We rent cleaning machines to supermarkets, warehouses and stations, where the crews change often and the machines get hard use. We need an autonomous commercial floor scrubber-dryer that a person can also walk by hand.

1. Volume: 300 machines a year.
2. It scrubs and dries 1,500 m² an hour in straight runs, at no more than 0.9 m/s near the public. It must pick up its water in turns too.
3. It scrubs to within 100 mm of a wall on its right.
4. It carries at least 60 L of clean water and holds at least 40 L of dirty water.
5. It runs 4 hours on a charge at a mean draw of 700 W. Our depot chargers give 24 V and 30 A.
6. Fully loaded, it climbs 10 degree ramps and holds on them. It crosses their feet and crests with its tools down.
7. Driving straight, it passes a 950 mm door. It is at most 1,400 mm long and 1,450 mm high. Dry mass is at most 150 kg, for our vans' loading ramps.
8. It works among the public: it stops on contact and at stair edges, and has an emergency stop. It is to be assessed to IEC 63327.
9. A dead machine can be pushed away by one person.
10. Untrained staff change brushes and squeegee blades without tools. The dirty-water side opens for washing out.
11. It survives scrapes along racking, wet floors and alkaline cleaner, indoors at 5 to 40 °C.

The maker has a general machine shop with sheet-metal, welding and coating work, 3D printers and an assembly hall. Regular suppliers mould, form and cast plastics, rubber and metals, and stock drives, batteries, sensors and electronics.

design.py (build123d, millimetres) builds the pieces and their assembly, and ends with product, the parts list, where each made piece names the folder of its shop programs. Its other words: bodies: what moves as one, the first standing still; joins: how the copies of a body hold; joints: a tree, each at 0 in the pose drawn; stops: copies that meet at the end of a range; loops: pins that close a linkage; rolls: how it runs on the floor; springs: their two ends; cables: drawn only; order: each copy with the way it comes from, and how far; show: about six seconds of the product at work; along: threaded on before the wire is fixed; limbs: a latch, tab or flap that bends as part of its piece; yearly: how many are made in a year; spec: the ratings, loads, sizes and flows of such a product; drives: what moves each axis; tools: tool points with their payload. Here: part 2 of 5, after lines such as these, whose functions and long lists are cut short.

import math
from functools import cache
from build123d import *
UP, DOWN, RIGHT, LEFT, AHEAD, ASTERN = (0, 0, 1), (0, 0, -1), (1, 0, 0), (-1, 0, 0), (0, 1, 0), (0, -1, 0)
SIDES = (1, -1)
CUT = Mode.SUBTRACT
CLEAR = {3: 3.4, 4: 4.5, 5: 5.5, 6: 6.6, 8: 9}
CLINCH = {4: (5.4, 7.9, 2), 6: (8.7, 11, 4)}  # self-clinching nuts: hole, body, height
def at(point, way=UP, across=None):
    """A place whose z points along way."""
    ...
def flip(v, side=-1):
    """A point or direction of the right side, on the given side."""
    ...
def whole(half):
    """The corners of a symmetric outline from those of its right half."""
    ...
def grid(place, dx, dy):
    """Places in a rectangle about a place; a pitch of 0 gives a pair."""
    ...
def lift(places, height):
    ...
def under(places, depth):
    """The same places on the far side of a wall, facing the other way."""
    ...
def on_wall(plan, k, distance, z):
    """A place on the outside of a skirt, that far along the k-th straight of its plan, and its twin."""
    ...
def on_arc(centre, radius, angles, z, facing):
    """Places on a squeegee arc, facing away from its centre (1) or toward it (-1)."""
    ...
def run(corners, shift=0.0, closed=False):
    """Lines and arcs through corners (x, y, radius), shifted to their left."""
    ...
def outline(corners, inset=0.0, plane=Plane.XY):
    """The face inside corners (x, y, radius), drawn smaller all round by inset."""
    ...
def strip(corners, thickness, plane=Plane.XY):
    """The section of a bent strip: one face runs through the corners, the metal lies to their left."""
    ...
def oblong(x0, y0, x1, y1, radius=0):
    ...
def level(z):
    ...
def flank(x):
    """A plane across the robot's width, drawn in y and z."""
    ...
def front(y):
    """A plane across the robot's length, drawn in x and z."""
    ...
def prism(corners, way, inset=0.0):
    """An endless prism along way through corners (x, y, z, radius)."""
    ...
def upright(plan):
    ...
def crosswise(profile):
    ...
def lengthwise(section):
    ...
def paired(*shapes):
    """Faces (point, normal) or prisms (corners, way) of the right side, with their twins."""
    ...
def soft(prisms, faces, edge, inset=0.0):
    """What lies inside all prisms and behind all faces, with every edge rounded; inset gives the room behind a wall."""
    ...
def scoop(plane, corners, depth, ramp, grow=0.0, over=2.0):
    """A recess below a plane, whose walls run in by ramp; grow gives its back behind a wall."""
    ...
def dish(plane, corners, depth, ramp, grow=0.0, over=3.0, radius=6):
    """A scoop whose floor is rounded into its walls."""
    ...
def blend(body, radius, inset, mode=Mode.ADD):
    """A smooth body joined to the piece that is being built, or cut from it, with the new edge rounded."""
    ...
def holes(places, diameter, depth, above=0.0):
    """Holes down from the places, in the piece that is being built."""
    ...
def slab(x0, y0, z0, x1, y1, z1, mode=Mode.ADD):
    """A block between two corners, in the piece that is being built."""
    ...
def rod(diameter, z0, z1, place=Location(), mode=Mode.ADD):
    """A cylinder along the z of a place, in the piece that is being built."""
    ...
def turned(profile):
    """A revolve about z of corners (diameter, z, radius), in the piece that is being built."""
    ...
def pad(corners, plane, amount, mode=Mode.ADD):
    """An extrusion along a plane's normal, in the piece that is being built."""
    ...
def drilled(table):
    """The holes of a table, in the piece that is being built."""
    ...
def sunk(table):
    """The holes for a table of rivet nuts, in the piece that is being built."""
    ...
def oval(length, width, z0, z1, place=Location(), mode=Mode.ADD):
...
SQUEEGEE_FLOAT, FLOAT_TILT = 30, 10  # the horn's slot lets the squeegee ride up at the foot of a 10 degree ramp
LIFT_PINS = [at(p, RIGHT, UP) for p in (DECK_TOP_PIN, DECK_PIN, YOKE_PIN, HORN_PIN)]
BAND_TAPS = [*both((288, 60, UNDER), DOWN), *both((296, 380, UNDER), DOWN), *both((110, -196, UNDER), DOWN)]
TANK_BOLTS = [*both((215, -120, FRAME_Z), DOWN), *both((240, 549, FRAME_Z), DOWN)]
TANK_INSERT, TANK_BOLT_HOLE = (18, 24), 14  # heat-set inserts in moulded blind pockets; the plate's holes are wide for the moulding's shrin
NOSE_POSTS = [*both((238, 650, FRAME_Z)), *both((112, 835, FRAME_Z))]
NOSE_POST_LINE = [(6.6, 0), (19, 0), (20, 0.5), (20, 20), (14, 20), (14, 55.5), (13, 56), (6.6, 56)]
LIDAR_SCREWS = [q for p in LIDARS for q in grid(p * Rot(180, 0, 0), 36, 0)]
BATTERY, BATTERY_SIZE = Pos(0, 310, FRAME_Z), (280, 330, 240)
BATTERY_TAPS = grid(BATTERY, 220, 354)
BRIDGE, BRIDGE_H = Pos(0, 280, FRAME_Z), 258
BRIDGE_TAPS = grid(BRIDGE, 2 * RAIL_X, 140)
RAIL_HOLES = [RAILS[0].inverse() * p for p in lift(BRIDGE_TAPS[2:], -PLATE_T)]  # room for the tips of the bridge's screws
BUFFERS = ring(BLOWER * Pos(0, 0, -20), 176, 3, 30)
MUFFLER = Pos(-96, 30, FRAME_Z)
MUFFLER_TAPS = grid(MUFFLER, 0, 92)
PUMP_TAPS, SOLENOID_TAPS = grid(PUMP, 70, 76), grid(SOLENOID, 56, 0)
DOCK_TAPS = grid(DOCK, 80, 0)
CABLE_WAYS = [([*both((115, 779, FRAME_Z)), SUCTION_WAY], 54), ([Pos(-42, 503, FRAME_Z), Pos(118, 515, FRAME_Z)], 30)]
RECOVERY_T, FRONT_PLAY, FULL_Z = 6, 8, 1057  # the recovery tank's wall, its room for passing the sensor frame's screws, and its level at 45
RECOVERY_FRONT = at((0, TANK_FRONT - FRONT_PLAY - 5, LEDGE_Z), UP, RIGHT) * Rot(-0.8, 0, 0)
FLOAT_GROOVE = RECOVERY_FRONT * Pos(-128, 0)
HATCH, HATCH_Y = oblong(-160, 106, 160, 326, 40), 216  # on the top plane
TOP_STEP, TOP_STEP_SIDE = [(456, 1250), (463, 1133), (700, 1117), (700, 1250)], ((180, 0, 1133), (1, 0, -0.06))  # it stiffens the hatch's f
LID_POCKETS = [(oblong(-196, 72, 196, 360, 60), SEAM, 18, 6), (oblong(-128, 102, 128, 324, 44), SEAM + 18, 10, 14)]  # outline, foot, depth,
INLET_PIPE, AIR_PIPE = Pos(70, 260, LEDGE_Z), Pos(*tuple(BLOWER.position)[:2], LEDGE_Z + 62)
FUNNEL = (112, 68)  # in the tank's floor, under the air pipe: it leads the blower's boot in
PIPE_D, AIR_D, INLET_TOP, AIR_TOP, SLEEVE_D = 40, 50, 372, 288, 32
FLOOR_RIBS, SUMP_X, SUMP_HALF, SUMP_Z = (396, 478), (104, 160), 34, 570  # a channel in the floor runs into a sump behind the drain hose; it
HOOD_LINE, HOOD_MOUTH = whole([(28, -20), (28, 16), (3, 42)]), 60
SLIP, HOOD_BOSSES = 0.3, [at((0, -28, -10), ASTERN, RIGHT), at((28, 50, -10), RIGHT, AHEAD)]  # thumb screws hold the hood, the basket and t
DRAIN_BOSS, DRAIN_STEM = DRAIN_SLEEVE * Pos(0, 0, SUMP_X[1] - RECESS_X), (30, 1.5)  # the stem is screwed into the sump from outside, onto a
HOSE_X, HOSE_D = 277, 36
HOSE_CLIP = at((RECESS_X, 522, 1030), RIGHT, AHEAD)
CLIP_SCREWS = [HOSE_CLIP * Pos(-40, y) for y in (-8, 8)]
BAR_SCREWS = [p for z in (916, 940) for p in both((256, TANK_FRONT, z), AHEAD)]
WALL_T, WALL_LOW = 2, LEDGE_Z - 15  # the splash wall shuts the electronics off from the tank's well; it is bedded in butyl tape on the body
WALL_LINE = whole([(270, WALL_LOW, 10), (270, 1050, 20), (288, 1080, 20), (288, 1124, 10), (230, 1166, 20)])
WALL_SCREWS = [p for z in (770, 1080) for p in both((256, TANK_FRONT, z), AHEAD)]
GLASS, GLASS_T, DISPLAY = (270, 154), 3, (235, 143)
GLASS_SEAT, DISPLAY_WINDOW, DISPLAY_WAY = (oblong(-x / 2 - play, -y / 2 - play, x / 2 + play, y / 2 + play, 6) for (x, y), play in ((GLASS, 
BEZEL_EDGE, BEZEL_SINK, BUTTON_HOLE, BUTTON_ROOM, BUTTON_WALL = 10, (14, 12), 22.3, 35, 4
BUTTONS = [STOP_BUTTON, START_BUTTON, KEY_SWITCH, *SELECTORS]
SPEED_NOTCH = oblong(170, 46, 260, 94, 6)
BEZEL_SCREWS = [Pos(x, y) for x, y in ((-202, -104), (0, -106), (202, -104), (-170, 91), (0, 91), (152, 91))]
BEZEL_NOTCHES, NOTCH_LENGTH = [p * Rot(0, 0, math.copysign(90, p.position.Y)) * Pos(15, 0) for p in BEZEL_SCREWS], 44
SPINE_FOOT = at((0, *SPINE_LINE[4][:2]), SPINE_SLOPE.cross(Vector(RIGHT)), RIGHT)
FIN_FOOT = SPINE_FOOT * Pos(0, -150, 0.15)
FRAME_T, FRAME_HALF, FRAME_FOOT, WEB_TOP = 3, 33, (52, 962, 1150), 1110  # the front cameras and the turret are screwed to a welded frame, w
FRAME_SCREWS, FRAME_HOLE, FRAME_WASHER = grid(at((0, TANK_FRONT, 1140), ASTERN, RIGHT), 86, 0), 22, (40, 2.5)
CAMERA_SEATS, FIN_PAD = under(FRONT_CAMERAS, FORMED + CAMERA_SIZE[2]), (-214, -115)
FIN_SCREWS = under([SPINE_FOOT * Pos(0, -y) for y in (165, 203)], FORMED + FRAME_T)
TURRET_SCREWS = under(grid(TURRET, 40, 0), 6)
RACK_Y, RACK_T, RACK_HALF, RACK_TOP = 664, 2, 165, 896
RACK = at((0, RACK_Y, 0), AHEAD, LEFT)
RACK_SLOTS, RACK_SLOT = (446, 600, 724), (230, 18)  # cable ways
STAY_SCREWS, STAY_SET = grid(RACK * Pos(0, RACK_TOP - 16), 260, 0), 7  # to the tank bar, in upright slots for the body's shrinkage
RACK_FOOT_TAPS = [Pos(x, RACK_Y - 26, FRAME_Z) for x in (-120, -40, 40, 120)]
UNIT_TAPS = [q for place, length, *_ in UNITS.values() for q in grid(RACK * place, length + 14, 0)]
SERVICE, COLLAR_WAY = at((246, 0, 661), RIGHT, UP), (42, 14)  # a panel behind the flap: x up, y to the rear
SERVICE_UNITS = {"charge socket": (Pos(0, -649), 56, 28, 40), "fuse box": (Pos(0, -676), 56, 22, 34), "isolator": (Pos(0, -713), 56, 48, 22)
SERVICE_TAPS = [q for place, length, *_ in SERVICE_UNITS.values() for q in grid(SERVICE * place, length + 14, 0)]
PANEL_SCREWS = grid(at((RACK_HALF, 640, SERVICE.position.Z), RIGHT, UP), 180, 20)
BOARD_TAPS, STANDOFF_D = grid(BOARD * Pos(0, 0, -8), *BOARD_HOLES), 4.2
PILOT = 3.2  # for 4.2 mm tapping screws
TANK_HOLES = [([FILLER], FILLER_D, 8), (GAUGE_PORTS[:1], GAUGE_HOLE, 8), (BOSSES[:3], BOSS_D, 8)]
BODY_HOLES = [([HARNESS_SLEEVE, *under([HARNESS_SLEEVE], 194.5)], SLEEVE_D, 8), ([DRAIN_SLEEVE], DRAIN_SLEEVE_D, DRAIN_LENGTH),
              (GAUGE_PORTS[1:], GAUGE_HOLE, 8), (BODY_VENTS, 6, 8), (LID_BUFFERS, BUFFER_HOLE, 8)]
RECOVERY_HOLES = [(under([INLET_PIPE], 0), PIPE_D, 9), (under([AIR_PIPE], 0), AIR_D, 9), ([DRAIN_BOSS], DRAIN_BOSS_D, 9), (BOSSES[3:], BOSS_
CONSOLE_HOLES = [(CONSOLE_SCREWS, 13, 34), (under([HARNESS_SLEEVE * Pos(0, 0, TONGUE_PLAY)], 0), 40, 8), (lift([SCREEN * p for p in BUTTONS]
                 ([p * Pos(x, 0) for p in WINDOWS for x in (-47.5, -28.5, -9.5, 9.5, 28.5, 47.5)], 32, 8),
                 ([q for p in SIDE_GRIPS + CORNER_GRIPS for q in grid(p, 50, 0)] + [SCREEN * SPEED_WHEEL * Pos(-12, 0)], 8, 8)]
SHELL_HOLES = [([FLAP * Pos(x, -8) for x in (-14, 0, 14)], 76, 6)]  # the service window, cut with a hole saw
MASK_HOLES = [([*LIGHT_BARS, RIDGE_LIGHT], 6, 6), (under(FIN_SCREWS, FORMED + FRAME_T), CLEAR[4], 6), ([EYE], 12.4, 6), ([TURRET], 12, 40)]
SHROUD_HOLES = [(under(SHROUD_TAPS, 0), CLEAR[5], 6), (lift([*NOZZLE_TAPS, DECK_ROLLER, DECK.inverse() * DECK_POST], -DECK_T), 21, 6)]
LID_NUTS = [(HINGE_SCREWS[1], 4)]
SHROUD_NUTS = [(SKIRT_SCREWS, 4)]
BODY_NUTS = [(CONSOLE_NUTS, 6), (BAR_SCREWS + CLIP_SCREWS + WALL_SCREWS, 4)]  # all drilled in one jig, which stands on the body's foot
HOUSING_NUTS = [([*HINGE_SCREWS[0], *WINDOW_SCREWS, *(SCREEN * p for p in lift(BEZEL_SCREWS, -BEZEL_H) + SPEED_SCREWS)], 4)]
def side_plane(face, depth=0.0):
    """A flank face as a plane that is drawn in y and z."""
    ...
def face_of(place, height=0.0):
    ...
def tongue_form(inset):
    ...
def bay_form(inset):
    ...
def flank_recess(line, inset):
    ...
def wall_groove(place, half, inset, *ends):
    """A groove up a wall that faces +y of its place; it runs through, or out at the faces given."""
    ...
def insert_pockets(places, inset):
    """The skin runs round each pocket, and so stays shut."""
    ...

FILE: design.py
def spout_form(inset):
    with BuildPart() as spout:
        add(soft([crosswise(SPOUT_LINE)], [(SPOUT_LIP, SPOUT_TOP), (SPOUT_LIP, SPOUT_FACE), *paired((SPOUT_LIP, SPOUT_SIDE))], TANK_EDGE, inset))
        blend(soft([upright(UPPER_PLAN)], [WAIST, ((0, 0, 1000), UP), ((0, 0, 500), DOWN)], TANK_EDGE, -inset), RIM, inset, CUT)
    return spout.part


@cache
def clean_tank_form(inset=0.0):
    rear_crest = ([(c[0], c[1], REAR_CREST_Z, *c[2:]) for c in whole([(0, -226, 1000), (516, -148), (516, 2000)])], REAR_CREST_WAY)
    with BuildPart() as tank:
        add(soft([upright(LOWER_PLAN), *paired((CREST, CREST_WAY)), rear_crest, crosswise([*SEAT_LINE, (-300, FRAME_Z)])], [((0, 0, TANK_FOOT), DOWN), *paired(CORNER_CREST)], TANK_EDGE + 2, inset))
        # wheel arches, the spout's notch and the rear panel
        for arch, radius in ((dish(side_plane(FENDER), OUTER_ARCH, 7, 20, inset), RIM + 3), (dish(side_plane(FENDER, 7), INNER_ARCH, 4, 8, inset), RIM)):
            blend(arch, radius, inset, CUT)
            blend(arch.mirror(Plane.YZ), radius, inset, CUT)
        blend(dish(front(-218), SPOUT_NOTCH, 18, 12, inset, 12), RIM + 2, inset, CUT)
        blend(soft([lengthwise(REAR_PANEL), upright(PANEL_FLOOR)], [], TANK_EDGE, -inset), RIM + 2, inset, CUT)
        blend(Pos(0, PANEL_STEP) * soft([lengthwise(INNER_PANEL), upright(PANEL_FLOOR)], [], RIM, -inset), RIM, inset, CUT)
        # plinth and spout
        blend(soft([upright(PLINTH_PLAN)], [((0, 0, FRAME_Z), DOWN), ((0, 0, 420), UP)], 9, inset), CREASE, inset)
        blend(spout_form(inset), CREASE, inset)
        # bay, the level tube's groove and the valve's pocket
        blend(bay_form(inset), RIM, inset, CUT)
        blend([wall_groove(place, 8, inset) for place in BAY_GROOVES], RIM, inset, CUT)
        blend(soft([upright(GAUGE_GROOVE)], [((0, 0, 200), DOWN), ((0, 0, 900), UP)], 10, -inset), RIM, inset, CUT)
        blend(flank_recess(VALVE_POCKET, inset), RIM, inset, CUT)
        insert_pockets(TANK_BOLTS[:2], inset)
    return tank.part


@cache
def upper_form(inset=0.0):
    side = side_plane(FLANK)
    tuck = ([(*side.from_local_coords(c[:2]), *c[2:]) for c in [*SHOULDER_LINE, (4000, -215), (4000, 5000), (-1200, 5000)]], tuple(side.from_local_coords(TUCK) - side.origin))
    with BuildPart() as body:
        add(soft([crosswise([(TANK_FRONT, FRAME_Z), *TOP_LINE, *STEP_LINE, *SEAT_LINE]), upright(UPPER_PLAN), *paired(tuck)], [*paired(FLANK, UPPER_CORNER, WAIST_CORNER), WAIST], TANK_EDGE, inset))
        blend(tongue_form(inset), CREASE, inset)
        # bay and well
        blend(bay_form(inset), RIM + 2, inset, CUT)
        blend(soft([crosswise(WELL_LINE)], paired(WELL_WALL), 8, -inset), RIM + 2, inset, CUT)
        # drain hose, valve and level tube
        blend(flank_recess(HOSE_RECESS, inset), RIM, inset, CUT)
        blend(flank_recess(VALVE_POCKET, inset), RIM, inset, CUT)
        blend(soft([lengthwise(GAUGE_POCKET)], [face_of(under(GAUGE_PORTS, 0)[1]), ((0, -300, 0), ASTERN)], 6, -inset), RIM, inset, CUT)
        insert_pockets(TANK_BOLTS[2:], inset)
    return body.part


@cache
def recovery_form(inset=0.0):
    """Three grooves in each wall, the floor's ribs, funnel and channel bear the blower's suction; a plain band under the top takes the well's seal."""
    back, half, drain_y, funnel_z = WELL_Y + WELL_PLAY, WELL_HALF - WELL_PLAY, DRAIN_BOSS.position.Y, AIR_PIPE.position.Z - LEDGE_Z
    rear, lean = Pos(0, back, LEDGE_Z) * Rot(0, 0, 180), Rot(-WELL_DRAFT, 0, 0)
    walls = [*((RECOVERY_FRONT * Pos(x, 0), 336) for x in (-30, 54)), *((rear * lean * Pos(x, 0), 380) for x in (-110, 0, 110)),
             *((Pos(s * half, y, LEDGE_Z) * Rot(0, 0, -90 * s) * lean, high) for s in SIDES for y, high in ((274, 372), (372, 364), (470, 356)))]
    run_out = lambda high, slope=1: ((0, 0, high), (0, -slope, 1))
    sump = [(back + 46, LEDGE_Z + 40), (back + 46, LEDGE_Z - 18), (drain_y - SUMP_HALF - BAY_SLOPE * (LEDGE_Z - SUMP_Z), LEDGE_Z - 22, 6), (drain_y - SUMP_HALF, SUMP_Z), (drain_y + SUMP_HALF, SUMP_Z), (drain_y + SUMP_HALF, LEDGE_Z + 40)]
    cone = run([(0, funnel_z), (FUNNEL[1] / 2, funnel_z, 4), (FUNNEL[0] / 2 + 4, -12)], inset)
    foot = tuple(cone[-1] @ 1)[:2]
    with BuildPart() as tank:
        add(soft([crosswise([(700, LEDGE_Z), (700, 1040), *TOP_LINE, (CONSOLE_Y, LEDGE_Z)])],
                 [face_of(wall * at((0, 0, 0), AHEAD)) for wall in (RECOVERY_FRONT, rear * lean, walls[5][0], walls[8][0])], TANK_EDGE, inset))
        blend([wall_groove(FLOAT_GROOVE, 24, inset, run_out(337, 0.3)), *(wall_groove(wall, 6, inset, run_out(high)) for wall, high in walls)], RIM + 2, inset, CUT)
        blend(soft([crosswise(sump)], [((SUMP_X[0], 0, LEDGE_Z), (-1, 0, -BAY_SLOPE)), ((SUMP_X[1], 0, 0), RIGHT)], RIM + 2, inset), 2 * CREASE, inset)
        blend(soft([crosswise(TOP_STEP)], paired(TOP_STEP_SIDE), RIM, -inset), RIM + 2, inset, CUT)
        for y in FLOOR_RIBS:
            blend(soft([upright(oblong(-160, y - 20, SUMP_X[0] - 30, y + 20))], [((0, 0, LEDGE_Z - 40), DOWN), ((0, 0, LEDGE_Z + RIB), UP)], 6, -inset), RIM, inset, CUT)
        blend(AIR_PIPE * Pos(0, 0, -funnel_z) * Solid.revolve(Plane.XZ * Face(Wire([*cone, *run([foot, (0, foot[1]), (0, funnel_z + inset)])])), 360, Axis.Z), RIM, inset, CUT)
    return tank.part


@cache
def lid_form(inset=0.0):
    with BuildPart() as lid:
        add(soft([crosswise(LID_LINE)], paired(FLANK, LID_BEVEL, LID_NOSE_BEVEL), 8, inset))
        for line, foot, depth, ramp in LID_POCKETS:
            blend(dish(Plane(TOP * at((0, 0, foot), DOWN, LEFT)), line, depth, ramp, inset, 8), RIM, inset, CUT)
    return lid.part


@cache
def console_form(inset=0.0):
    head = [(*(SCREEN * Pos(c[0], c[1] + 50 * (c[1] > 0), -BEZEL_H)).position, c[2]) for c in BEZEL_LINE]
    pod = Plane(PODS[0])
    pod_ends = [(tuple(pod.origin + pod.x_dir * k * 100), tuple(pod.x_dir * k + Vector(0.15, 0, 0))) for k in (1, -1)]
    pod_roots = [((0, -80, 894), (0, 1, -1)), ((268, -100, 0), (-0.15, -1, 0))]
    dimple = Solid.revolve(Plane.XZ * Face(Wire([*(wall := run(DIMPLE_LINE, -inset)), *run([tuple(wall[-1] @ 1)[:2], (0, (wall[-1] @ 1).Y), (0, -inset)])])), 360, Axis.Z)
    with BuildPart() as console:
        add(soft([crosswise(CONSOLE_LINE), upright(UPPER_PLAN)], [*paired(FLANK, UPPER_CORNER, LID_BEVEL), face_of(SCREEN, -BEZEL_H - 14)], 10, inset))
        blend(soft([(head, HEAD_WAY)], [face_of(SCREEN, -BEZEL_H), face_of(CHIN, -CHIN_RISE), *paired(NECK_SIDE), ((0, -60, 0), AHEAD), ((0, 0, 922), DOWN), ((0, 0, LID_TOP - 3), UP)], RIM, inset), CREASE + 2, inset)
        # camera pods and the beacon's shelf
        blend(soft([lengthwise(CHIN_PAD)], [face_of(CHIN), ((0, -150, 0), AHEAD)], 6, inset), CREASE, inset)
        shoulder = soft([upright(oblong(242, -140, 342, CONSOLE_Y - 8))], [face_of(PODS[0]), POD_BACK, *pod_ends, *pod_roots], RIM, inset)
        blend(shoulder, CREASE, inset)
        blend(shoulder.mirror(Plane.YZ), CREASE, inset)
        blend(soft([upright(SHELF_PLAN)], [face_of(BEACON), face_of(under([BEACON], 48)[0])], RIM, inset), CREASE, inset)
        for place in CONSOLE_SCREWS:
            blend(place * dimple, RIM, inset, CUT)
        blend(tongue_form(-TONGUE_PLAY - inset), RIM, inset, CUT)
    return console.part


@cache
def shell_form(inset=0.0):
    return soft([crosswise(NOSE_LINE), *paired((NOSE_CORNER, NOSE_CORNER_WAY))], paired(SHELL_SIDE), 22, inset)


@cache
def mask_form(inset=0.0):
    brow_ends = [((0, 846, 950), (0, 1, 0.75)), ((0, 846, 890), (0, 0.6, -0.8)), ((0, RIDGE_Y, 0), AHEAD)]
    bevel = ([(SPINE_HALF, *c) for c in [(873, 720), *SPINE_LINE[2:6], (200, 1206), (200, 660)]], SPINE_WAY)
    with BuildPart() as mask:
        add(prism(*crosswise(NOSE_LINE), inset - FORMED - BOND))
        slab(-240, 540, 420, 240, 1000, 1300, Mode.INTERSECT)
        add(scoop(CHEEK_PLANE, CHEEKS, 10, 40, inset), mode=CUT)
        add(soft([crosswise(oblong(760, 820, 900, 1010))], [*paired(BROW, ((210, 0, 0), RIGHT)), *brow_ends], 10, inset))
        add(dish(front(RIDGE_Y - 30), whole([(48, 500, 36), (68, 925, 36)]), 30, 26, -inset, 12, 10))  # ridge
        add(scoop(Plane(origin=(0, RIDGE_Y + 26, 0), x_dir=LEFT, z_dir=AHEAD), whole([(36, 488, 22), (46, 640, 22)]), 26, 18, inset, 6), mode=CUT)  # its foot
        # sensor spine, with the cameras' hoods
        add(soft([crosswise(SPINE_LINE), *paired(bevel)], paired(SPINE_TAPER, ((150, 0, 0), RIGHT)), 8, inset))
        for place, (half, high, slope), rim in zip(FRONT_CAMERAS, HOODS, (0, SUNK)):
            sides = [face_of(place * at((s * x, s * y, 0), (s * bool(x), s * bool(y), slope))) for s in SIDES for x, y in ((half, 0), (0, high))]
            add(soft([upright(HOOD_PLAN)], [face_of(place, rim), *sides, *paired(HOOD_SIDE), face_of(under([place], 116)[0])], 6, inset))
        add(dish(Plane(EYE).offset(5), oblong(-84, -18, 84, 18, 14), 5, 6.5, inset, 14, 6), mode=CUT)
        add(dish(Plane(FRONT_CAMERAS[1]).offset(SUNK), oblong(-60, -19, 60, 19, 16), SUNK, 6.5, inset, 2, 6), mode=CUT)
        for place in LIGHT_BARS:
            add(scoop(Plane(place).offset(SUNK), oblong(-50, -13, 50, 13, 12), SUNK, 7, inset), mode=CUT)
    return mask.part


@cache
def shroud_form(inset=0.0):
    wall = Wire(run(SHROUD_LINE, inset))
    half = Plane.YZ * Face(Wire([*wall.edges(), *run([tuple(wall @ 1)[:2], (0, (wall @ 0).Y), tuple(wall @ 0)[:2]])]))
    with BuildPart() as end:
        revolve(half, Axis.Z, 180)
    with BuildPart() as shroud:
        extrude([half, half.mirror(Plane.XZ)], BRUSH_PITCH / 2, dir=RIGHT, both=True)
        add([Rot(0, 0, a) * Pos(-BRUSH_PITCH / 2, 0) * end.part for a in (0, 180)])
    return shroud.part

# ---------------------------------------------------------------- Mouldings and formed shells


def framed(places):
    """A square groove round each place, in the piece that is being built."""
    _, width, depth = MARK
    for place in places:
        above = Plane(place).offset(1)
        extrude(outline(MARK_FRAME, 0, above) - outline(MARK_FRAME, width, above), depth + 1, dir=-above.z_dir, mode=CUT)


def make_clean_tank():
    length, width, depth = MARK
    with BuildPart() as piece:
        add(clean_tank_form())
        add(clean_tank_form(ROTO), mode=CUT)
        drilled(TANK_HOLES)
        for mark in GAUGE_MARKS:
            oval(length, width, -depth, 1, mark, CUT)
        framed([*GAUGE_MARKS, TAP_FRAME])
    return piece.part


def make_upper_body():
    with BuildPart() as piece:
        add(upper_form())
        add(upper_form(ROTO), mode=CUT)
        drilled(BODY_HOLES)
        sunk(BODY_NUTS)
        framed([HOSE_FRAME])
    return piece.part


def make_recovery_tank():
    with BuildPart() as piece:
        add(recovery_form())
        add(recovery_form(RECOVERY_T), mode=CUT)
        pad(HATCH, Plane(TOP).offset(-9), 12, CUT)
        drilled(RECOVERY_HOLES)
    return piece.part


def make_lid():
    with BuildPart() as piece:
        add(lid_form())
        add(lid_form(ROTO), mode=CUT)
        sunk(LID_NUTS)
    return piece.part


def make_console_housing():
    with BuildPart() as piece:
        add(console_form())
        add(console_form(ROTO), mode=CUT)
        pad(DISPLAY_WAY, Plane(BEZEL_SEAT).offset(-7), 9, CUT)
        drilled(CONSOLE_HOLES)
        sunk(HOUSING_NUTS)
        framed([FILLER_FRAME])
    return piece.part


def make_front_shell():
    with BuildPart() as piece:
        add(shell_form())
        add(shell_form(FORMED), mode=CUT)
        slab(-400, SHELL_BACK, SHELL_FOOT, 400, 1000, 1300, Mode.INTERSECT)
        pad(MASK_WINDOW, WINDOW_PLANE, 200, CUT)
        drilled(SHELL_HOLES)
    return piece.part


def make_mask():
    with BuildPart() as piece:
        add(mask_form())
        add(mask_form(FORMED), mode=CUT)
        pad(MASK_LINE, front(1000), 1000 - MASK_BACK, Mode.INTERSECT)
        for place in CAMERA_WINDOWS:
            oval(*CAMERA_WINDOW, -8, 8, place, CUT)
        drilled(MASK_HOLES)
    return piece.part


def make_spine_cap():
    """It shuts the spine's open end above the front shell."""
    with BuildPart() as piece:
        cut = mask_form(FORMED + BOND).intersect(Face.make_rect(4000, 4000, front(MASK_BACK + FORMED))).faces()[0]
        extrude(cut, FORMED, dir=ASTERN)
        split(bisect_by=level(SPINE_FLOOR), keep=Keep.TOP)
    return piece.part


def make_deck_shroud():
    with BuildPart() as piece:
        add(shroud_form())
        add(shroud_form(FORMED), mode=CUT)
        split(bisect_by=level(SHROUD_LOW), keep=Keep.TOP)
        holes(BRUSH_AXES, SHROUD_OPENING, 6, 2)
        drilled(SHROUD_HOLES)
        sunk(SHROUD_NUTS)
    return piece.part


def make_tyre():
    with BuildPart() as piece:
        turned([(RIM_D, -TYRE_W / 2), (2 * WHEEL_R, -TYRE_W / 2, 5), (2 * WHEEL_R, TYRE_W / 2, 5), (RIM_D, TYRE_W / 2)])
    return piece.part


def make_screen_bezel():
    with BuildPart() as piece:
        pad(BEZEL_LINE, level(-BEZEL_T), BEZEL_T)
        fillet(piece.edges().group_by(Axis.Z)[-1], BEZEL_EDGE)
        pad(SPEED_NOTCH, level(-BEZEL_T), BEZEL_T, CUT)
        pad(DISPLAY_WINDOW, level(-BEZEL_T), BEZEL_T, CUT)
        pad(GLASS_SEAT, level(-GLASS_T), GLASS_T, CUT)
        holes(BUTTONS, BUTTON_HOLE, BEZEL_T)
        holes(under(BUTTONS, BEZEL_T), BUTTON_ROOM, BEZEL_T - BUTTON_WALL)
        holes(BEZEL_SCREWS, CLEAR[4], BEZEL_T)
        for place in BEZEL_NOTCHES:
            oval(NOTCH_LENGTH, BEZEL_SINK[0], -BEZEL_SINK[1], 0, place, CUT)
    return piece.part


# ---------------------------------------------------------------- Printed pieces and rubber mouldings


def make_lidar_fin():
    """The turret's pedestal and the fin that guards it, standing on the spine's slope."""
    local = FIN_FOOT.inverse()
    seat, niche = local * TURRET, TURRET_D / 2 + 0.5
    with BuildPart() as piece:
        add(local * soft([crosswise(FIN_LINE)], paired(FIN_SIDE), 5))
        rod(TURRET_D - 6, -50, 0, seat)
        split(bisect_by=Plane.XY, keep=Keep.TOP)
        add(local * mask_form(-0.14), mode=CUT)  # the upper camera's hood
        revolve(seat * outline([(0, -0.1), (niche, -0.1), (niche, TURRET_H), (0, TURRET_H + niche)], plane=Plane.XZ), Axis(seat), mode=CUT)
        holes([seat], 10, 50)
        holes([local * p for p in FIN_SCREWS], PILOT, 19)
        holes([local * p for p in TURRET_SCREWS], CLEAR[3], 6)
        holes([local * p for p in under(TURRET_SCREWS, 0)], 7, 40)
    return piece.part


def make_fill_cap():
    with BuildPart() as piece:
        turned([(0, -22), (FILLER_D - 3, -22), (FILLER_D + 0.6, -19), (FILLER_D + 0.6, 0), (98, 0), (98, 3), (94, 5), (74, 5), (70, -18), (0, -18)])
        slab(-37, -2.5, -19, 37, 2.5, 4)  # grip
        holes([Pos(0, 20, -17)], 2, 6)  # vent
    return piece.part


def grip_pad(length, width, height):
    with BuildPart() as piece:
        oval(length, width, 0, height)
        chamfer(piece.edges().group_by(Axis.Z)[-1], 1.5)
        for place in grid(Location(), 50, 0):
            revolve(place * outline([(0, -9), (3.4, -9), (5, -6), (5, -ROTO - 0.3), (4.3, -ROTO - 0.3), (4.3, 0), (0, 0)], plane=Plane.XZ), Axis(place))  # barbed peg
    return piece.part


def make_corner_grip():
    return grip_pad(140, 40, 3)


def make_side_grip():
    return grip_pad(84, 24, 8)


def make_hose_clip():
    with BuildPart() as piece:
        slab(-52, -16, 0, 0, 16, 4)
        slab(-12, -16, 0, 12, 16, 8)
        rod(HOSE_D + 7, -16, 16, at((0, 0, HOSE_X - RECESS_X), AHEAD))
        rod(HOSE_D, -16, 16, at((0, 0, HOSE_X - RECESS_X), AHEAD), CUT)
        slab(-30, -16, HOSE_X - RECESS_X + 5, 30, 16, 60, CUT)
        holes([HOSE_CLIP.inverse() * p for p in CLIP_SCREWS], CLEAR[4], 1, 5)
    return piece.part

def make_inlet_hood():
    """It turns the dirty stream forward into the basket."""
    bore = PIPE_D + SLIP
    with BuildPart() as piece:
        for inset, mouth, mode in ((0, HOOD_MOUTH, Mode.ADD), (2, HOOD_MOUTH + 10, CUT)):
            add(prism(*lengthwise(HOOD_LINE), inset) & prism(*upright(whole([(29, -29, 12), (29, mouth + 1)])), inset + 1), mode=mode)
        rod(PIPE_D + 5, -19, 5)
        for boss in HOOD_BOSSES:
            pad(oblong(-7, -9, 7, 7), Plane(boss).offset(-8), 7)
        revolve(outline([(0, -20), (bore / 2, -20), (bore / 2, 0), (PIPE_D / 2 - 3, 3), (PIPE_D / 2 - 3, 5), (0, 5)], plane=Plane.XZ), Axis.Z, mode=CUT)
        holes(HOOD_BOSSES, 5, 10)
    return piece.part


def make_debris_basket():
    """It hangs above the highest water and is open at the top; the stream breaks on its closed front wall."""
    half, floor = HOOD_LINE[0][0] + SLIP, HOOD_LINE[0][1] - SLIP
    with BuildPart() as piece:
        for wall, back, top, mode in ((3, 40, 0, Mode.ADD), (0, 30, 30, CUT)):
            plan = whole([(half + wall, back), (half + wall, HOOD_MOUTH + 2 - wall / 2), (42 + wall, 76 - wall / 2), (42 + wall, 147 + wall)])
            side = [(back, floor - wall), (HOOD_MOUTH + 2 - wall / 2, floor - wall), (89 - wall / 2, -47 - wall), (147 + wall, -47 - wall), (147 + wall, 42 + top), (back, 12 + top)]
            add(prism(*upright(plan)) & prism(*crosswise(side)), mode=mode)
        for k in range(8):
            slab(-50, 94, 7 * k - 43, 50, 140, 7 * k - 40, CUT)
        for k in range(11):
            slab(7 * k - 36.5, 94, -51, 7 * k - 33.5, 140, -46, CUT)
        holes(HOOD_BOSSES[1:], CLEAR[4], 0, 5)
    return piece.part


# ---------------------------------------------------------------- Chassis


def plate(corners, plane, thickness, cuts=()):
    """A flat piece with round holes (places, diameter)."""
    with BuildPart() as piece:
        pad(corners, plane, thickness)
        for places, diameter in cuts:
            holes(places, diameter, thickness + 1, thickness + 1)
    return piece.part


def across(*points):
    """Places on the plane x = 0 from their y and z."""
    return [at((0, *p), RIGHT) for p in points]


def band_line():
    return [*(flip(c) for c in BAND_PLAN[:0:-1]), *BAND_PLAN]


def skirt_line():
    return [*SKIRT_PLAN, *(flip(c) for c in SKIRT_PLAN[-2::-1])]


CHASSIS_TAPS = [([*BAND_TAPS, *BATTERY_TAPS, *BRIDGE_TAPS, *RACK_FOOT_TAPS, *MUFFLER_TAPS, *SOLENOID_TAPS], 5), ([*PUMP_TAPS, *DOCK_TAPS], 4)]


def make_chassis_plate():
    with BuildPart() as piece:
        extrude(outline(whole([*BAND_PLAN[:-1], (308, 588, 60), (302, 803, 20), (194, 892, 20)]), 5, level(UNDER)), PLATE_T, dir=UP)
        for window in (oblong(-125, 200, 125, 455, 30), oblong(DECK_X - 26, 482, DECK_X + 26, DECK_TOP_PIN.Y + 26, 8), oblong(-130, -140, 130, -40, 25), oblong(266, 434, 293, 478, 10),
                       *(oblong(s * 205, y0, s * 272, y1, 25) for s in SIDES for y0, y1 in ((-90, 150), (180, 410))), oblong(-140, 682, -25, 738, 20),
                       oblong(-272, 430, -205, 510, 25), oblong(-36, 760, 36, 866, 25), oblong(-50, -80, 50, 56, 25), oblong(205, 430, 250, 510, 20),
                       *(oblong(s * 200, y0, s * 280, y1, 20) for s in SIDES for y0, y1 in ((580, 626), (676, 722)))):
            pad(window, level(UNDER), PLATE_T, CUT)
        for places, diameter in [*CHASSIS_TAPS, (TANK_BOLTS, TANK_BOLT_HOLE), (NOSE_POSTS, CLEAR[6]), (LIDAR_SCREWS, CLEAR[4]), (LIDARS, 14), (lift([POST], CHEEK_T), 11),
                                 ([MUFFLER], 50), *CABLE_WAYS]:
            holes(places, diameter, 6, 6)
    return piece.part


def make_rail():
    with BuildPart() as piece:
        section = oblong(-RAIL_W / 2, -RAIL_H / 2, RAIL_W / 2, RAIL_H / 2, RAIL_R)
        extrude(outline(section, 0, front(RAIL_BACK)), RAIL_FRONT - RAIL_BACK, dir=AHEAD)
        extrude(outline(section, RAIL_WALL, front(RAIL_BACK)), RAIL_FRONT - RAIL_BACK, dir=AHEAD, mode=CUT)
        holes(RAIL_HOLES, 8, RAIL_WALL)
    return piece.part


def make_wheel_bracket():
    top = UNDER - WHEEL_R
    cuts = [([Pos(0, 0, SEAT)], 25.2), (AXLE_TAPS, CLEAR[8]), (BRAKE_TAPS, CLEAR[6]), (grid(Pos(0, top - 78, SEAT), 76, 0), 50)]
    return plate(whole([(66, -66, 50), (84, top - 30, 20), (84, top)]), level(SEAT - CHEEK_T), CHEEK_T, cuts)


def make_gusset():
    x, z = RAIL_X + RAIL_W / 2, UNDER - RAIL_H
    return plate([(x, z - 80), (x, z), (x - RAIL_W, z), (x - RAIL_W, z - 10), (x - 8, z - 80)], front(PLATE_T / 2), PLATE_T)


def make_castor_pad():
    return plate(oblong(-60, RIB_Y[0] - CASTOR.position.Y - 4, 60, 54, 6), Plane(CASTOR), CHEEK_T, [(CASTOR_TAPS, 8)])


def make_castor_cheek():
    return plate(oblong(RIB_Y[0] + RIB_T, CASTOR.position.Z + CHEEK_T, RIB_Y[1], UNDER), flank(0), PLATE_T, [(across((800, 180), (800, 250)), 54)])


def make_castor_rib():
    """The cables pass through its notches."""
    foot, rail = CASTOR.position.Z + CHEEK_T, UNDER - RAIL_H
    corners = whole([(56, foot), (STAY_X, rail - 16), (STAY_X, rail), (82, rail, 10), (82, UNDER)])
    return plate(corners, front(RIB_T), RIB_T, [([at((0, 0, z), AHEAD) for z in (180, 250)], 54)])


def make_bumper_stay():
    """Its fork takes a blow on the bumper up to the chassis rail."""
    top, ear = UNDER - RAIL_H, SKIRT_LOW - 4
    corners = [(STAY_Y - 84, top), (STAY_Y - 22, ear - 10, 8), (STAY_Y + 10, ear - 10, 3), (STAY_Y + 10, ear - 1.5), (STAY_Y, ear - 0.4), (STAY_Y, SKIRT_LOW + 0.4), (STAY_Y + 10, SKIRT_LOW + 1.5), (STAY_Y + 10, top)]
    return plate(corners, flank(0), RIB_T, [(across((STAY_Y - 30, top - 42)), 36)])


def pivot_taps(y, z):
    return across((y, z), (y, z + LINK_GAP))


def make_deck_hanger():
    low = DECK_PIVOT_Z - 16
    return plate([(HANGER_Y - 16, low, 14), (HANGER_Y + 16, low, 14), (HANGER_Y + 34, UNDER), (HANGER_Y - 34, UNDER)], flank(0), CHEEK_T, [(pivot_taps(HANGER_Y, DECK_PIVOT_Z), 8)])


def make_actuator_post():
    y, z = DECK_TOP_PIN.Y, DECK_TOP_PIN.Z
    corners = [(y + 26, FRAME_Z), (y + 68, FRAME_Z), (y + 50, z + 22, 20), (y - 9, z + 22, 9), (y - 9, z - 9, 9), (y + 26, z - 9, 5)]
    return plate(corners, flank(DECK_X - LINK_T / 2), LINK_T, [([LIFT_PINS[0]], 6.2)])


def make_stop_pin():
    with BuildPart() as piece:
        rod(STOP_D, WEB_Z[1] - 2 - POST_TOP, 0)
    return piece.part


def make_post_pad():
    """It spreads the moments of the swing post and its stop into the chassis plate."""
    return plate(oblong(-40, SWING_Y - 32, 40, SWING_Y + 66, 16), level(POST_TOP), CHEEK_T, [([POST], 11)])


def make_blower_bridge():
    half, thickness = BATTERY_SIZE[0] / 2 + 10, 3
    with BuildPart() as piece:
        line = [(half + 36, thickness), (half, thickness, 3), (half, BRIDGE_H, 6), (-half, BRIDGE_H, 6), (-half, thickness, 3), (-half - 36, thickness)]
        extrude(strip(line, thickness, front(-90)), 180, dir=AHEAD)
        pad(oblong(-60, 40, 60, 215, 20), flank(-200), 400, CUT)
        holes([BRIDGE.inverse() * p for p in BRIDGE_TAPS], CLEAR[5], 1, 4)
        holes([BRIDGE.inverse() * p for p in BUFFERS], CLINCH[6][0], 4)
    return piece.part


def make_splash_wall():
    """It ties the body's two arms, keeps the recovery tank in its well and carries the sensor frame."""
    return plate(WALL_LINE, front(TANK_FRONT + WALL_T), WALL_T, [(BAR_SCREWS + WALL_SCREWS, CLEAR[4]), (FRAME_SCREWS, FRAME_HOLE)])


def make_tank_bar():
    """It stiffens the splash wall and stays the top of the rack."""
    face, shelf, lip = TANK_FRONT + WALL_T, RACK_TOP + 4, RACK_Y - 2 * RACK_T
    with BuildPart() as piece:
        extrude(strip([(face, 952), (face, shelf, 5), (lip, shelf, 3), (lip, RACK_TOP - 28)], RACK_T, flank(-270)), 540, dir=RIGHT)
        for s in SIDES:
            pad([(s * x, y, r) for x, y, r in ((280, TANK_FRONT + 28, 0), (150, TANK_FRONT + 28, 12), (150, RACK_Y, 0), (280, RACK_Y, 0))], level(860), 60, CUT)
        holes(BAR_SCREWS, CLEAR[4], 1, 5)
        holes(STAY_SCREWS, CLINCH[4][0], 5)
    return piece.part


def make_rack():
    back = RACK_Y - 44
    with BuildPart() as piece:
        extrude(strip([(RACK_HALF, back), (RACK_HALF, RACK_Y, 4), (-RACK_HALF, RACK_Y, 4), (-RACK_HALF, back)], RACK_T, level(FRAME_Z + 10)), RACK_TOP - FRAME_Z - 10, dir=UP)
        extrude(strip([(back, FRAME_Z), (RACK_Y, FRAME_Z, 4), (RACK_Y, FRAME_Z + 10)], RACK_T, flank(10 - RACK_HALF)), 2 * RACK_HALF - 20, dir=RIGHT)
        holes(RACK_FOOT_TAPS, CLEAR[5], 1, 3)
        holes(UNIT_TAPS, CLINCH[4][0], RACK_T)
        holes(BOARD_TAPS, STANDOFF_D, RACK_T)
        for place in STAY_SCREWS:
            oval(2 * STAY_SET + CLEAR[4], CLEAR[4], -RACK_T, 0, place * Rot(0, 0, 90), CUT)
        holes(PANEL_SCREWS, CLINCH[4][0], RACK_T)
        for z in RACK_SLOTS:
            oval(*RACK_SLOT, -RACK_T, 0, RACK * Pos(0, z), CUT)
    return piece.part


def make_service_panel():
    """It stands on the rack's right flange, and brings the socket, the fuses and the isolator up to the flap."""
    z, foot, face = SERVICE.position.Z, RACK_HALF + RACK_T, SERVICE.position.X
    half = [(foot, 100, 0), (foot, 76, 2), (face, 46, 4)]
    line = [*((x, z - rise, r) for x, rise, r in half), *((x, z + rise, r) for x, rise, r in half[::-1])]
    with BuildPart() as piece:
        extrude(strip(line, RACK_T, front(622)), 122, dir=AHEAD)
        holes(PANEL_SCREWS, CLEAR[4], 1, 3)
        holes(SERVICE_TAPS, CLINCH[4][0], RACK_T)
        for place, *_ in SERVICE_UNITS.values():
            oval(COLLAR_WAY[0] + 1, COLLAR_WAY[1] + 1, -RACK_T, 0, SERVICE * place, CUT)
    return piece.part


def make_frame_foot():
    half, low, high = FRAME_FOOT
    return plate(oblong(-half, low, half, high, 6), front(TANK_FRONT + WALL_T + FRAME_T), FRAME_T, [(lift(FRAME_SCREWS, -4), CLINCH[6][0]), ([front(586).location * Pos(0, z) for z in (994, 1046, 1098)], 40)])


def make_frame_web():
    foot, low = TANK_FRONT + WALL_T + FRAME_T, FRAME_FOOT[1]
    seats = [tuple((seat * Pos(0, y, FRAME_T)).position)[1:] for seat in CAMERA_SEATS for y in (-12, 12)]
    slope = [tuple((SPINE_FOOT * Pos(0, y, -FORMED - FRAME_T)).position)[1:] for y in FIN_PAD[::-1]]
    corners = [(foot, low), *sorted(seats, key=lambda c: c[1]), *slope, (636, WEB_TOP + 8, 20), (foot, WEB_TOP)]
    return plate(corners, flank(0), FRAME_T, [(across((646, 1016), (734, 1040), (750, 966)), 56)])


def make_camera_seat():
    return plate(oblong(-FRAME_HALF, -12, FRAME_HALF, 12), level(0), FRAME_T, [(grid(Location(), 45, 0), CLEAR[3]), ([Location()], 12)])


def make_fin_pad():
    return plate(oblong(-FRAME_HALF, FIN_PAD[0], FRAME_HALF, FIN_PAD[1]), level(-FORMED - FRAME_T), FRAME_T, [([SPINE_FOOT.inverse() * p for p in FIN_SCREWS], CLEAR[4])])


# ---------------------------------------------------------------- Skirts


def sensor_holes(places):
    for place in places:
        oval(*SENSOR_HOLE, -4, 2, place, CUT)


def make_front_skirt():
    with BuildPart() as piece:
        extrude(strip(skirt_line(), SKIRT_T, level(SKIRT_LOW)), SKIRT_TOP - SKIRT_LOW, dir=UP)
        for side in on_wall(SKIRT_PLAN, 0, 0, 0):
            arch = [(tuple((side * Pos(c[0] - SKIRT_PLAN[0][1], 0)).position)[:2] + (c[1], *c[2:])) for c in SKIRT_ARCH]
            plane = Plane(side).offset(-4)
            pad([(*tuple(plane.to_local_coords(Vector(*c[:3])))[:2], *c[3:]) for c in arch], plane, 8, CUT)
        sensor_holes(SKIRT_SONARS + SKIRT_LAMPS)
    return piece.part


def make_nose_plate():
    opening = [(-178, 590), (-178, 800, 20), (178, 800, 20), (178, 590)]
    return plate([*skirt_line(), *opening], level(SKIRT_TOP), 2, [(lift(LIDARS, 21), LIDAR_D + 4), (lift(NOSE_POSTS, 21), 14.3)])


def make_slot_liner():
    with BuildPart() as piece:
        extrude(strip(whole(LINER_PLAN), SKIRT_T, level(SKIRT_TOP + 2)), SHELL_FOOT - SKIRT_TOP - 2.5, dir=UP)
    return piece.part


def make_nose_post():
    with BuildPart() as piece:
        turned(NOSE_POST_LINE)
    return piece.part


def bumper_line(shift):
    """The skirt's plan from the wheel arch forward, moved out by shift."""
    line = [(307, BUMPER_BACK), *skirt_line()[1:-1], (-307, BUMPER_BACK)]
    return [(*tuple(e @ 0)[:2], r) for e, r in zip(run([c[:2] for c in line], -shift), [0, 30, 30, 1200, 30, 30])] + [tuple(run([c[:2] for c in line], -shift)[-1] @ 1)[:2]]


def make_bumper_rail():
    with BuildPart() as piece:
        extrude(strip(bumper_line(14), 25, level(SKIRT_LOW - 4)), 4, dir=UP)
        for s in SIDES:
            pad([(s * x, y, r) for x, y, r in ((60, 898, 0), (150, 850, 30), (150, STAY_Y, 6), (260, STAY_Y, 20), (300, 760, 0), (300, 804, 0), (196, 888, 0))], level(SKIRT_LOW - 4), 4)
        holes(CLIFF_SENSORS, 10, 5, 1)
    return piece.part


def make_shell_floor():
    with BuildPart() as piece:
        cut = shell_form(FORMED + BOND).intersect(Face.make_rect(2000, 2000, level(SHELL_FOOT + 8))).faces()[0]
        extrude(cut, 8, dir=DOWN)
        split(bisect_by=front(SHELL_BACK + 2), keep=Keep.BOTTOM)
        pad(oblong(-180, 500, 180, 806, 20), level(SHELL_FOOT), 8, CUT)
        holes(lift(NOSE_POSTS, 64), 7, 8)
    return piece.part


def make_rear_band():
    with BuildPart() as piece:
        extrude(strip(band_line(), SKIRT_T, level(BAND_LOW)), FRAME_Z - BAND_LOW, dir=UP)
        pad(BAND_EDGE, flank(-400), 800, CUT)
        sensor_holes(SONAR_COLLARS + BAND_SONARS[2:] + BAND_LAMPS)
    return piece.part


def make_band_rim():
    with BuildPart() as piece:
        extrude(strip(band_line(), 32, level(UNDER - 3)), 3, dir=UP)
        extrude(strip(band_line(), SKIRT_T, level(UNDER - 3)), 3, dir=UP, mode=CUT)
        split(bisect_by=front(425), keep=Keep.TOP)
        holes(BAND_TAPS, CLEAR[5], 1, 4)
    return piece.part


def make_sonar_collar():
    length, width, thickness = COLLAR
    with BuildPart() as piece:
        oval(length, width, 0, thickness)
        sensor_holes([Pos(0, 0, thickness)])
    return piece.part


# ---------------------------------------------------------------- Hub motor


def groove(size, open_radius):
    diameter, z0, z1 = size
    revolve(outline(oblong(diameter / 2, z0, open_radius, z1), plane=Plane.XZ), Axis.Z, mode=CUT)


def drill_point(place, diameter, depth):
    """A blind hole that ends in the drill's point."""
    revolve(place * outline([(0, 0), (diameter / 2, 0), (diameter / 2, -depth), (0, -depth - 0.3 * diameter)], plane=Plane.XZ), Axis(place), mode=CUT)


def make_axle():
    with BuildPart() as piece:
        turned(AXLE_LINE)
        groove(AXLE_GROOVE, 20)
        drill_point(AXLE_END, *AXLE_BORE)
        holes([AXLE_END], *GLAND_TAP)
        oval(*AXLE_LEAD_SIZE, 0, 14, AXLE_LEAD, CUT)
        oval(*AXLE_KEY_SIZE, 0, 8, AXLE_KEY, CUT)
        holes(AXLE_TAPS, 8, AXLE_FLANGE)
    return piece.part


def make_rim():
    with BuildPart() as piece:
        turned(RIM_LINE)
        holes(RIM_TAPS, *RIM_TAP)
    return piece.part


def countersunk(places):
    with Locations(*places):
        CounterSinkHole(CLEAR[3] / 2, COUNTERSINK / 2, 6, 90)


def make_inner_cover():
    with BuildPart() as piece:
        turned(INNER_COVER_LINE)
        groove(INNER_SEAL, 85)
        groove(COVER_GROOVE, 20)
        countersunk(INNER_SCREWS)
        for place in BRAKE_PINS:
            drill_point(place, BRAKE_PIN_SEAT, BRAKE_PIN_DEPTH)
    return piece.part


def dish_field():
    """One of the sunk fields between the outer cover's ribs."""
    with BuildSketch(level(COVER_FACE)) as field:
        Circle(DISH[1] / 2)
        Circle(DISH[0] / 2, mode=CUT)
        add(outline([(0, 0), (200, 0), (200, 200)], 1.5), mode=Mode.INTERSECT)
        fillet(field.vertices(), 5.5)
    return field.sketch


def make_outer_cover():
    with BuildPart() as piece:
        turned(OUTER_COVER_LINE)
        groove(OUTER_SEAL, 85)
        for place in DISH_FIELDS:
            extrude(place * dish_field(), DISH_DEPTH, dir=DOWN, mode=CUT)
        holes(DIMPLES, *DIMPLE)
        countersunk(OUTER_SCREWS)
    return piece.part


# ---------------------------------------------------------------- Lifts and deck

LINK_EYES = [Pos(x, 0, FLANGE + LINK_T) for x in (0, LINK)]


def make_link():
    return plate(oblong(-13, -12, LINK + 13, 12, 11.5), level(FLANGE), LINK_T, [(LINK_EYES, 12)])


def pipe(diameter, wall, z0, z1):
    with BuildPart() as piece:
        rod(diameter, z0, z1)
        rod(diameter - 2 * wall, z0, z1, mode=CUT)
    return piece.part


def make_deck_tie():
    return pipe(TIE_D, 2, -2 * DECK_HALF - FLANGE - LINK_PLAY, FLANGE + LINK_PLAY)


def make_squeegee_tie():
    return pipe(TIE_D, 2, -2 * YOKE_HALF - FLANGE - LINK_PLAY, FLANGE + LINK_PLAY)


def pin_line(half):
    return [(0, -half - 5), (5.4, -half - 5), (6, -half - 4.7), (6, half), (10, half), (10, half + 1.6), (9.2, half + 2), (0, half + 2)]


def pin_groove(half):
    """DIN 6799, 5 mm."""
    return 5, -half - 0.95, -half - 0.2


def clevis_pin(half):
    with BuildPart() as piece:
        turned(pin_line(half))
        groove(pin_groove(half), 5)
    return piece.part


def make_lift_pin():
    return clevis_pin(PIN_HALF)


def make_deck_pin():
    return clevis_pin(DECK_PIN_HALF)


DECK_TAPS = [(SHROUD_TAPS, 5), (NOZZLE_TAPS, 10), ([DECK_ROLLER], 8)]


def make_deck_plate():
    half, post = BRUSH_PITCH / 2 + 136, DECK.inverse() * DECK_POST
    with BuildPart() as piece:
        add(plate(oblong(-half, -136, half, 136, 135), level(0), DECK_T, [*DECK_TAPS, (BRUSH_AXES, 50.4), ([a * p for a in BRUSH_AXES for p in MOTOR_TAPS], CLEAR[6]), ([post], 11)]))
        for window in DECK_WINDOWS:
            pad(window, level(0), DECK_T, CUT)
    return piece.part


def make_deck_cheek():
    y, foot, top = HANGER_Y - LINK, DECK_POST.position.Z + DECK_WEB_Z[0], DECK_PIVOT_Z + LINK_GAP + 14
    return plate([(y - 32, foot), (y + 13, foot, 4), (y + 13, top, 12), (y - 14, top, 12), (y - 32, top - 26, 6)], flank(0), CHEEK_T, [(pivot_taps(y, DECK_PIVOT_Z), 8)])


def make_deck_lug():
    y, z, slot = DECK_PIN.Y, DECK_PIN.Z, DECK_FLOAT + DECK_RISE
    root, low, high = DECK_POST.position.Y + WEB_FRONT, *(DECK_POST.position.Z + h for h in (DECK_WEB_Z[0], DECK_WEB_Z[1] + CHEEK_T))
    with BuildPart() as piece:
        pad([(root, low), (root + 18, low, 10), (y - 12, z - slot - 12, 9), (y + 12, z - slot - 12, 9), (y + 12, high, 10), (root, high)], flank(0), LUG_T)
        oval(slot + PIN_SLOT, PIN_SLOT, 0, LUG_T, at((0, y, z - slot / 2), RIGHT, UP), CUT)
    return piece.part


def make_deck_post():
    with BuildPart() as piece:
        turned(DECK_POST_LINE)
        holes([at((0, 0, 0), DOWN)], *POST_TAPS[0])
        holes([Pos(0, 0, DECK_POST_LINE[-1][1])], *POST_TAPS[1])
    return piece.part


def make_deck_web():
    half, z = DECK_HALF - CHEEK_T, DECK_WEB_Z[1]
    return plate(oblong(-half, -22, half, WEB_FRONT), level(z), CHEEK_T, [([Pos(0, 0, z + CHEEK_T)], 23)])


def make_deck_tail():
    """The lower web, with the buffer's track and a tongue for the spring."""
    half, z, (x, y, _), (long, wide) = DECK_HALF - CHEEK_T, DECK_WEB_Z[0], DECK_SPRING.position, SPRING_TONGUE
    tongue = [(x, y + wide / 2), (x + long, y + wide / 2, 3), (x + long, y - wide / 2, 3), (x, y - wide / 2)]
    with BuildPart() as piece:
        pad([(-26, WEB_FRONT, 4), (26, WEB_FRONT, 4), (26, -4, 4), (half, -4), (half, -22), (16, y + 17, 10), (x, y + 17, 2), *tongue, (x, y - 16, 2), (-half, y - 16, 8), (-half, -4), (-26, -4, 4)], level(z), CHEEK_T)
        with BuildSketch(level(z)):
            SlotArc(Edge.make_three_point_arc(*((Rot(0, 0, -a) * DECK_STOP).position for a in (0.75, DECK_SWING / 2, DECK_SWING - 0.75))), DECK_BUFFER_D + 1)
        extrude(amount=CHEEK_T, mode=CUT)
        holes([Pos(0, 0, z + CHEEK_T)], 23, CHEEK_T)
    return piece.part


def make_deck_stop():
    with BuildPart() as piece:
        rod(DECK_STOP_D, 0, DECK_BUFFER_Z[1])
    return piece.part


def make_spring_seat():
    (x, y, z), (long, wide) = (DECK_SPRING * Pos(0, 0, SPRING_SIZE[2])).position, SPRING_TONGUE
    tongue = [(x, z + wide / 2), (x - long, z + wide / 2, 3), (x - long, z - wide / 2, 3), (x, z - wide / 2)]
    return plate([(x, 0), (x + 30, 0), (x + 10, 2 * z + 2, 4), (x, 2 * z + 2, 2), *tongue], front(y + CHEEK_T / 2), CHEEK_T)


def make_deck_spring():
    wire, outside, length = SPRING_SIZE
    return pipe(outside, wire, 0, length)


def make_splash_skirt():
    end, corner = BRUSH_PITCH / 2 + SPLASH_R, SPLASH_R - 0.2
    with BuildPart() as piece:
        extrude(strip([(0.5, -SPLASH_R), (end, -SPLASH_R, corner), (end, SPLASH_R, corner), (0.5, SPLASH_R)], SPLASH_T, level(SPLASH_Z[0])), SPLASH_Z[1] - SPLASH_Z[0], dir=UP)
        holes(SKIRT_SCREWS, CLEAR[4], 1, 4)
    return piece.part


def make_brush_hub():
    with BuildPart() as piece:
        turned(HUB_LINE)
        slab(0, -HUB_KEYWAY[0] / 2, HUB_FOOT, HUB_KEYWAY[1], HUB_KEYWAY[0] / 2, HUB_TOP, CUT)
        holes(HUB_PINS, HUB_PIN_SEAT, 10)
        holes(HUB_MAGNETS, *MAGNET_SEAT)
    return piece.part


def make_guide_roller():
    with BuildPart() as piece:
        turned(ROLLER_LINE)
    return piece.part


# ---------------------------------------------------------------- Squeegee


def make_swing_post():
    with BuildPart() as piece:
        turned(POST_LINE)
        holes([Location()], *POST_TAPS[0])
        holes([at((0, 0, POST_LINE[-1][1]), DOWN)], *POST_TAPS[1])
    return piece.part


def make_yoke_cheek():
    y, z, top = YOKE_PIVOT_Y, YOKE_PIVOT_Z, WEB_Z[1] + CHEEK_T
    corners = [(y - 14, z - 14, 13), (y + 22, z - 14, 20), (SWING_Y + 22, WEB_Z[0] - 6, 10), (SWING_Y + 22, top + 6, 4), (92, top + 6, 4), (92, 184, 20), (y - 14, z + LINK_GAP + 14, 13)]
    return plate(corners, flank(0), CHEEK_T, [(pivot_taps(y, z), 8)])


def web_eye(z):
    return [Pos(0, SWING_Y, z + CHEEK_T)]


def make_lower_web():
    half = YOKE_HALF - CHEEK_T
    return plate(oblong(-half, 96, half, SWING_Y + 20), level(WEB_Z[0]), CHEEK_T, [(web_eye(WEB_Z[0]), 23)])


def make_upper_web():
    half, reach = YOKE_HALF - CHEEK_T, STOP_PIN.position.Y - SWING_Y
    with BuildPart() as piece:
        pad(whole([(half, 90), (half, SWING_Y + 23), (44, SWING_Y + 23, 4), (44, SWING_Y + 71, 12)]), level(WEB_Z[1]), CHEEK_T)
        with BuildSketch(level(WEB_Z[1])):  # the stop pin's track
            SlotArc(Edge.make_three_point_arc(*((Pos(0, SWING_Y) * Rot(0, 0, a) * Pos(0, reach)).position for a in (0.6 - SWING, 0, SWING - 0.6))), STOP_D + 1)
        extrude(amount=CHEEK_T, mode=CUT)
        holes(web_eye(WEB_Z[1]), 23, CHEEK_T)
    return piece.part


def make_yoke_lug():
    y, z = YOKE_PIN.Y, YOKE_PIN.Z
    return plate([(y - 9, z - 9, 8), (108, z - 9, 12), (108, WEB_Z[1]), (91, WEB_Z[1]), (80, z + 9, 6), (y - 9, z + 9, 8)], flank(-LINK_T / 2), LINK_T, [([LIFT_PINS[2]], 6.2)])


def make_mount_plate():
    knob = KNOBS[0].position
    with BuildPart() as piece:
        pad(whole([(26, -174, 4), (30, -196, 8), (162, -222, 10), (162, -264, 6), (34, -264, 4), (24, -240, 4)]), level(BEAM_TOP), PLATE_T)
        for s in SIDES:
            oval(48.6, 8.6, 0, PLATE_T, at((s * knob.X, knob.Y - 20, BEAM_TOP), UP, AHEAD), CUT)
    return piece.part

def roll_lug(offset, bore):
    foot, z = BEAM_TOP + PLATE_T, ROLL_PIN.position.Z
    return plate(whole([(16, foot), (11, z + 12, 9)]), front(ROLL_PIN.position.Y + offset), LINK_T, [(lift([ROLL_PIN], -offset), bore)])


def make_front_lug():
    return roll_lug(LINK_T, 8)


def make_rear_lug():
    return roll_lug(LINK_T - ROLL_LENGTH, 10)


def make_carrier_web():
    z = ROLL_PIN.position.Z
    return plate(oblong(-CARRIER_HALF, CARRIER_LOW + 0.5 - z, CARRIER_HALF, CARRIER_TOP - z), level(0), LINK_T, [([Location()], 12)])


def make_mount_cheek():
    """Its foot ends the beam's rocking."""
    y, top = YOKE_PIVOT_Y - LINK, YOKE_PIVOT_Z + LINK_GAP + 14
    lower, upper = pivot_taps(y, YOKE_PIVOT_Z)
    with BuildPart() as piece:
        pad([(y - 18, CARRIER_LOW), (y + 28, CARRIER_LOW), (y + 28, CARRIER_TOP + 4, 10), (y + 16, top, 12), (y - 18, top, 12)], flank(0), LINK_T)
        holes([lower], 8, 1, LINK_T + 1)
        oval(BOLT_SLOT + 2 * PITCH_SET, BOLT_SLOT, 0, LINK_T, at(upper.position, RIGHT, AHEAD), CUT)
    return piece.part


def make_lift_horn():
    """The pin's slot lets the squeegee ride on its tail wheels."""
    y, z = HORN_PIN.Y, HORN_PIN.Z
    with BuildPart() as piece:
        pad([(-225, CARRIER_TOP), (-182, CARRIER_TOP), (y - 8, z - 16, 8), (y + 14, z - 5, 8), (y + 5, z + 14, 8), (-192, z + 18, 12), (-225, z - 4, 4)], flank(-LINK_T / 2), LINK_T)
        oval(SQUEEGEE_FLOAT + PIN_SLOT, PIN_SLOT, -10, 10, at(HORN_PIN, RIGHT, ASTERN) * Rot(0, 0, -FLOAT_TILT) * Pos(SQUEEGEE_FLOAT / 2, 0), CUT)
    return piece.part


def arc_band(centre, start, end, r0, r1):
    """A part of a ring behind its centre, between two angles."""
    ends = [[(Pos(0, centre) * Rot(0, 0, a) * Pos(0, -r)).position for a in (start, (start + end) / 2, end)] for r in (r0, r1)]
    return Face(Wire([*(Edge.make_three_point_arc(*e) for e in ends), *(Edge.make_line(ends[0][k], ends[1][k]) for k in (0, 2))]))


def front_arc(radius):
    """The centre of the front layers, and the angles at which this radius meets the rear wall."""
    apart = FRONT_Y - REAR_ARC[0]
    half = math.degrees(math.acos((radius ** 2 + apart ** 2 - REAR_LAYERS[0] ** 2) / (2 * radius * apart)))
    return FRONT_Y, -half, half


def rear_arc(start=-REAR_ARC[1], end=REAR_ARC[1]):
    return REAR_ARC[0], start, end


BEAM_TAPS = [(KNOBS + END_ROLLERS, 8)]


def make_beam_plate():
    arc, edge = rear_arc(-REAR_ARC[1] - 0.4, REAR_ARC[1] + 0.4), REAR_LAYERS[3] + 1
    with BuildSketch(level(BEAM_Z)) as shape:
        add(arc_band(*arc, edge - 80, edge))
        with Locations((0, FRONT_Y)):
            Circle(FRONT_LAYERS[3] - 2, mode=CUT)
        add(arc_band(*arc, edge - 25, edge))
    with BuildPart() as piece:
        extrude(shape.sketch, PLATE_T, dir=UP)
        for s, roller in zip(SIDES, END_ROLLERS):
            rod(32, -PLATE_T, 0, roller)
            pad([(s * x, y, r) for x, y, r in ((190, -250, 0), (TAIL_X + 12, -264, 6), (TAIL_X + 16, -208, 0))], level(BEAM_Z), PLATE_T)  # ear for the tail arm
        holes([PORT], PORT_D - 3, PLATE_T)
        holes(*BEAM_TAPS[0], PLATE_T)
    return piece.part


def arc_strip(arc, radii, z0, places=(), diameter=0, slots=(), notches=()):
    with BuildPart() as piece:
        extrude(Pos(0, 0, z0) * arc_band(*arc, *radii), BEAM_Z - z0, dir=UP)
        for place in places:
            rod(diameter, -14, 14, place, CUT)
        for place in slots:
            oval(24, 5.2, 0, 14, place, CUT)
        for place in on_arc(arc[0], radii[0], notches, 0, 1):
            with Locations(place):
                Box(10, 10, 12, mode=CUT)
    return piece.part


def make_rear_wall():
    return arc_strip(rear_arc(), REAR_LAYERS[0:2], 24, HOOK_PINS + BLADE_PINS, BLADE_PIN_SEAT)


def make_rear_blade():
    return arc_strip(rear_arc(), REAR_LAYERS[1:3], 0, slots=HOOK_PINS + BLADE_PINS)


def make_rear_strap():
    return arc_strip(rear_arc(start=STRAP_JOINT + 0.5), REAR_LAYERS[2:4], 22, HOOK_PINS[:1], 5.2)


def make_latch_strap():
    return arc_strip(rear_arc(end=STRAP_JOINT), REAR_LAYERS[2:4], 22, HOOK_PINS[1:], 5.2)


def make_front_wall():
    return arc_strip(front_arc(FRONT_LAYERS[0]), FRONT_LAYERS[0:2], 24, FRONT_SCREWS, 4)


def make_front_blade():
    return arc_strip(front_arc(FRONT_LAYERS[1]), FRONT_LAYERS[1:3], 0, FRONT_SCREWS, CLEAR[4], notches=[5 * k - 17.5 for k in range(8)])


def make_front_strap():
    return arc_strip(front_arc(FRONT_LAYERS[0]), FRONT_LAYERS[2:4], 22, FRONT_SCREWS, CLEAR[4])


def make_hose_port():
    return pipe(PORT_D, 1.5, 0, PORT_H)
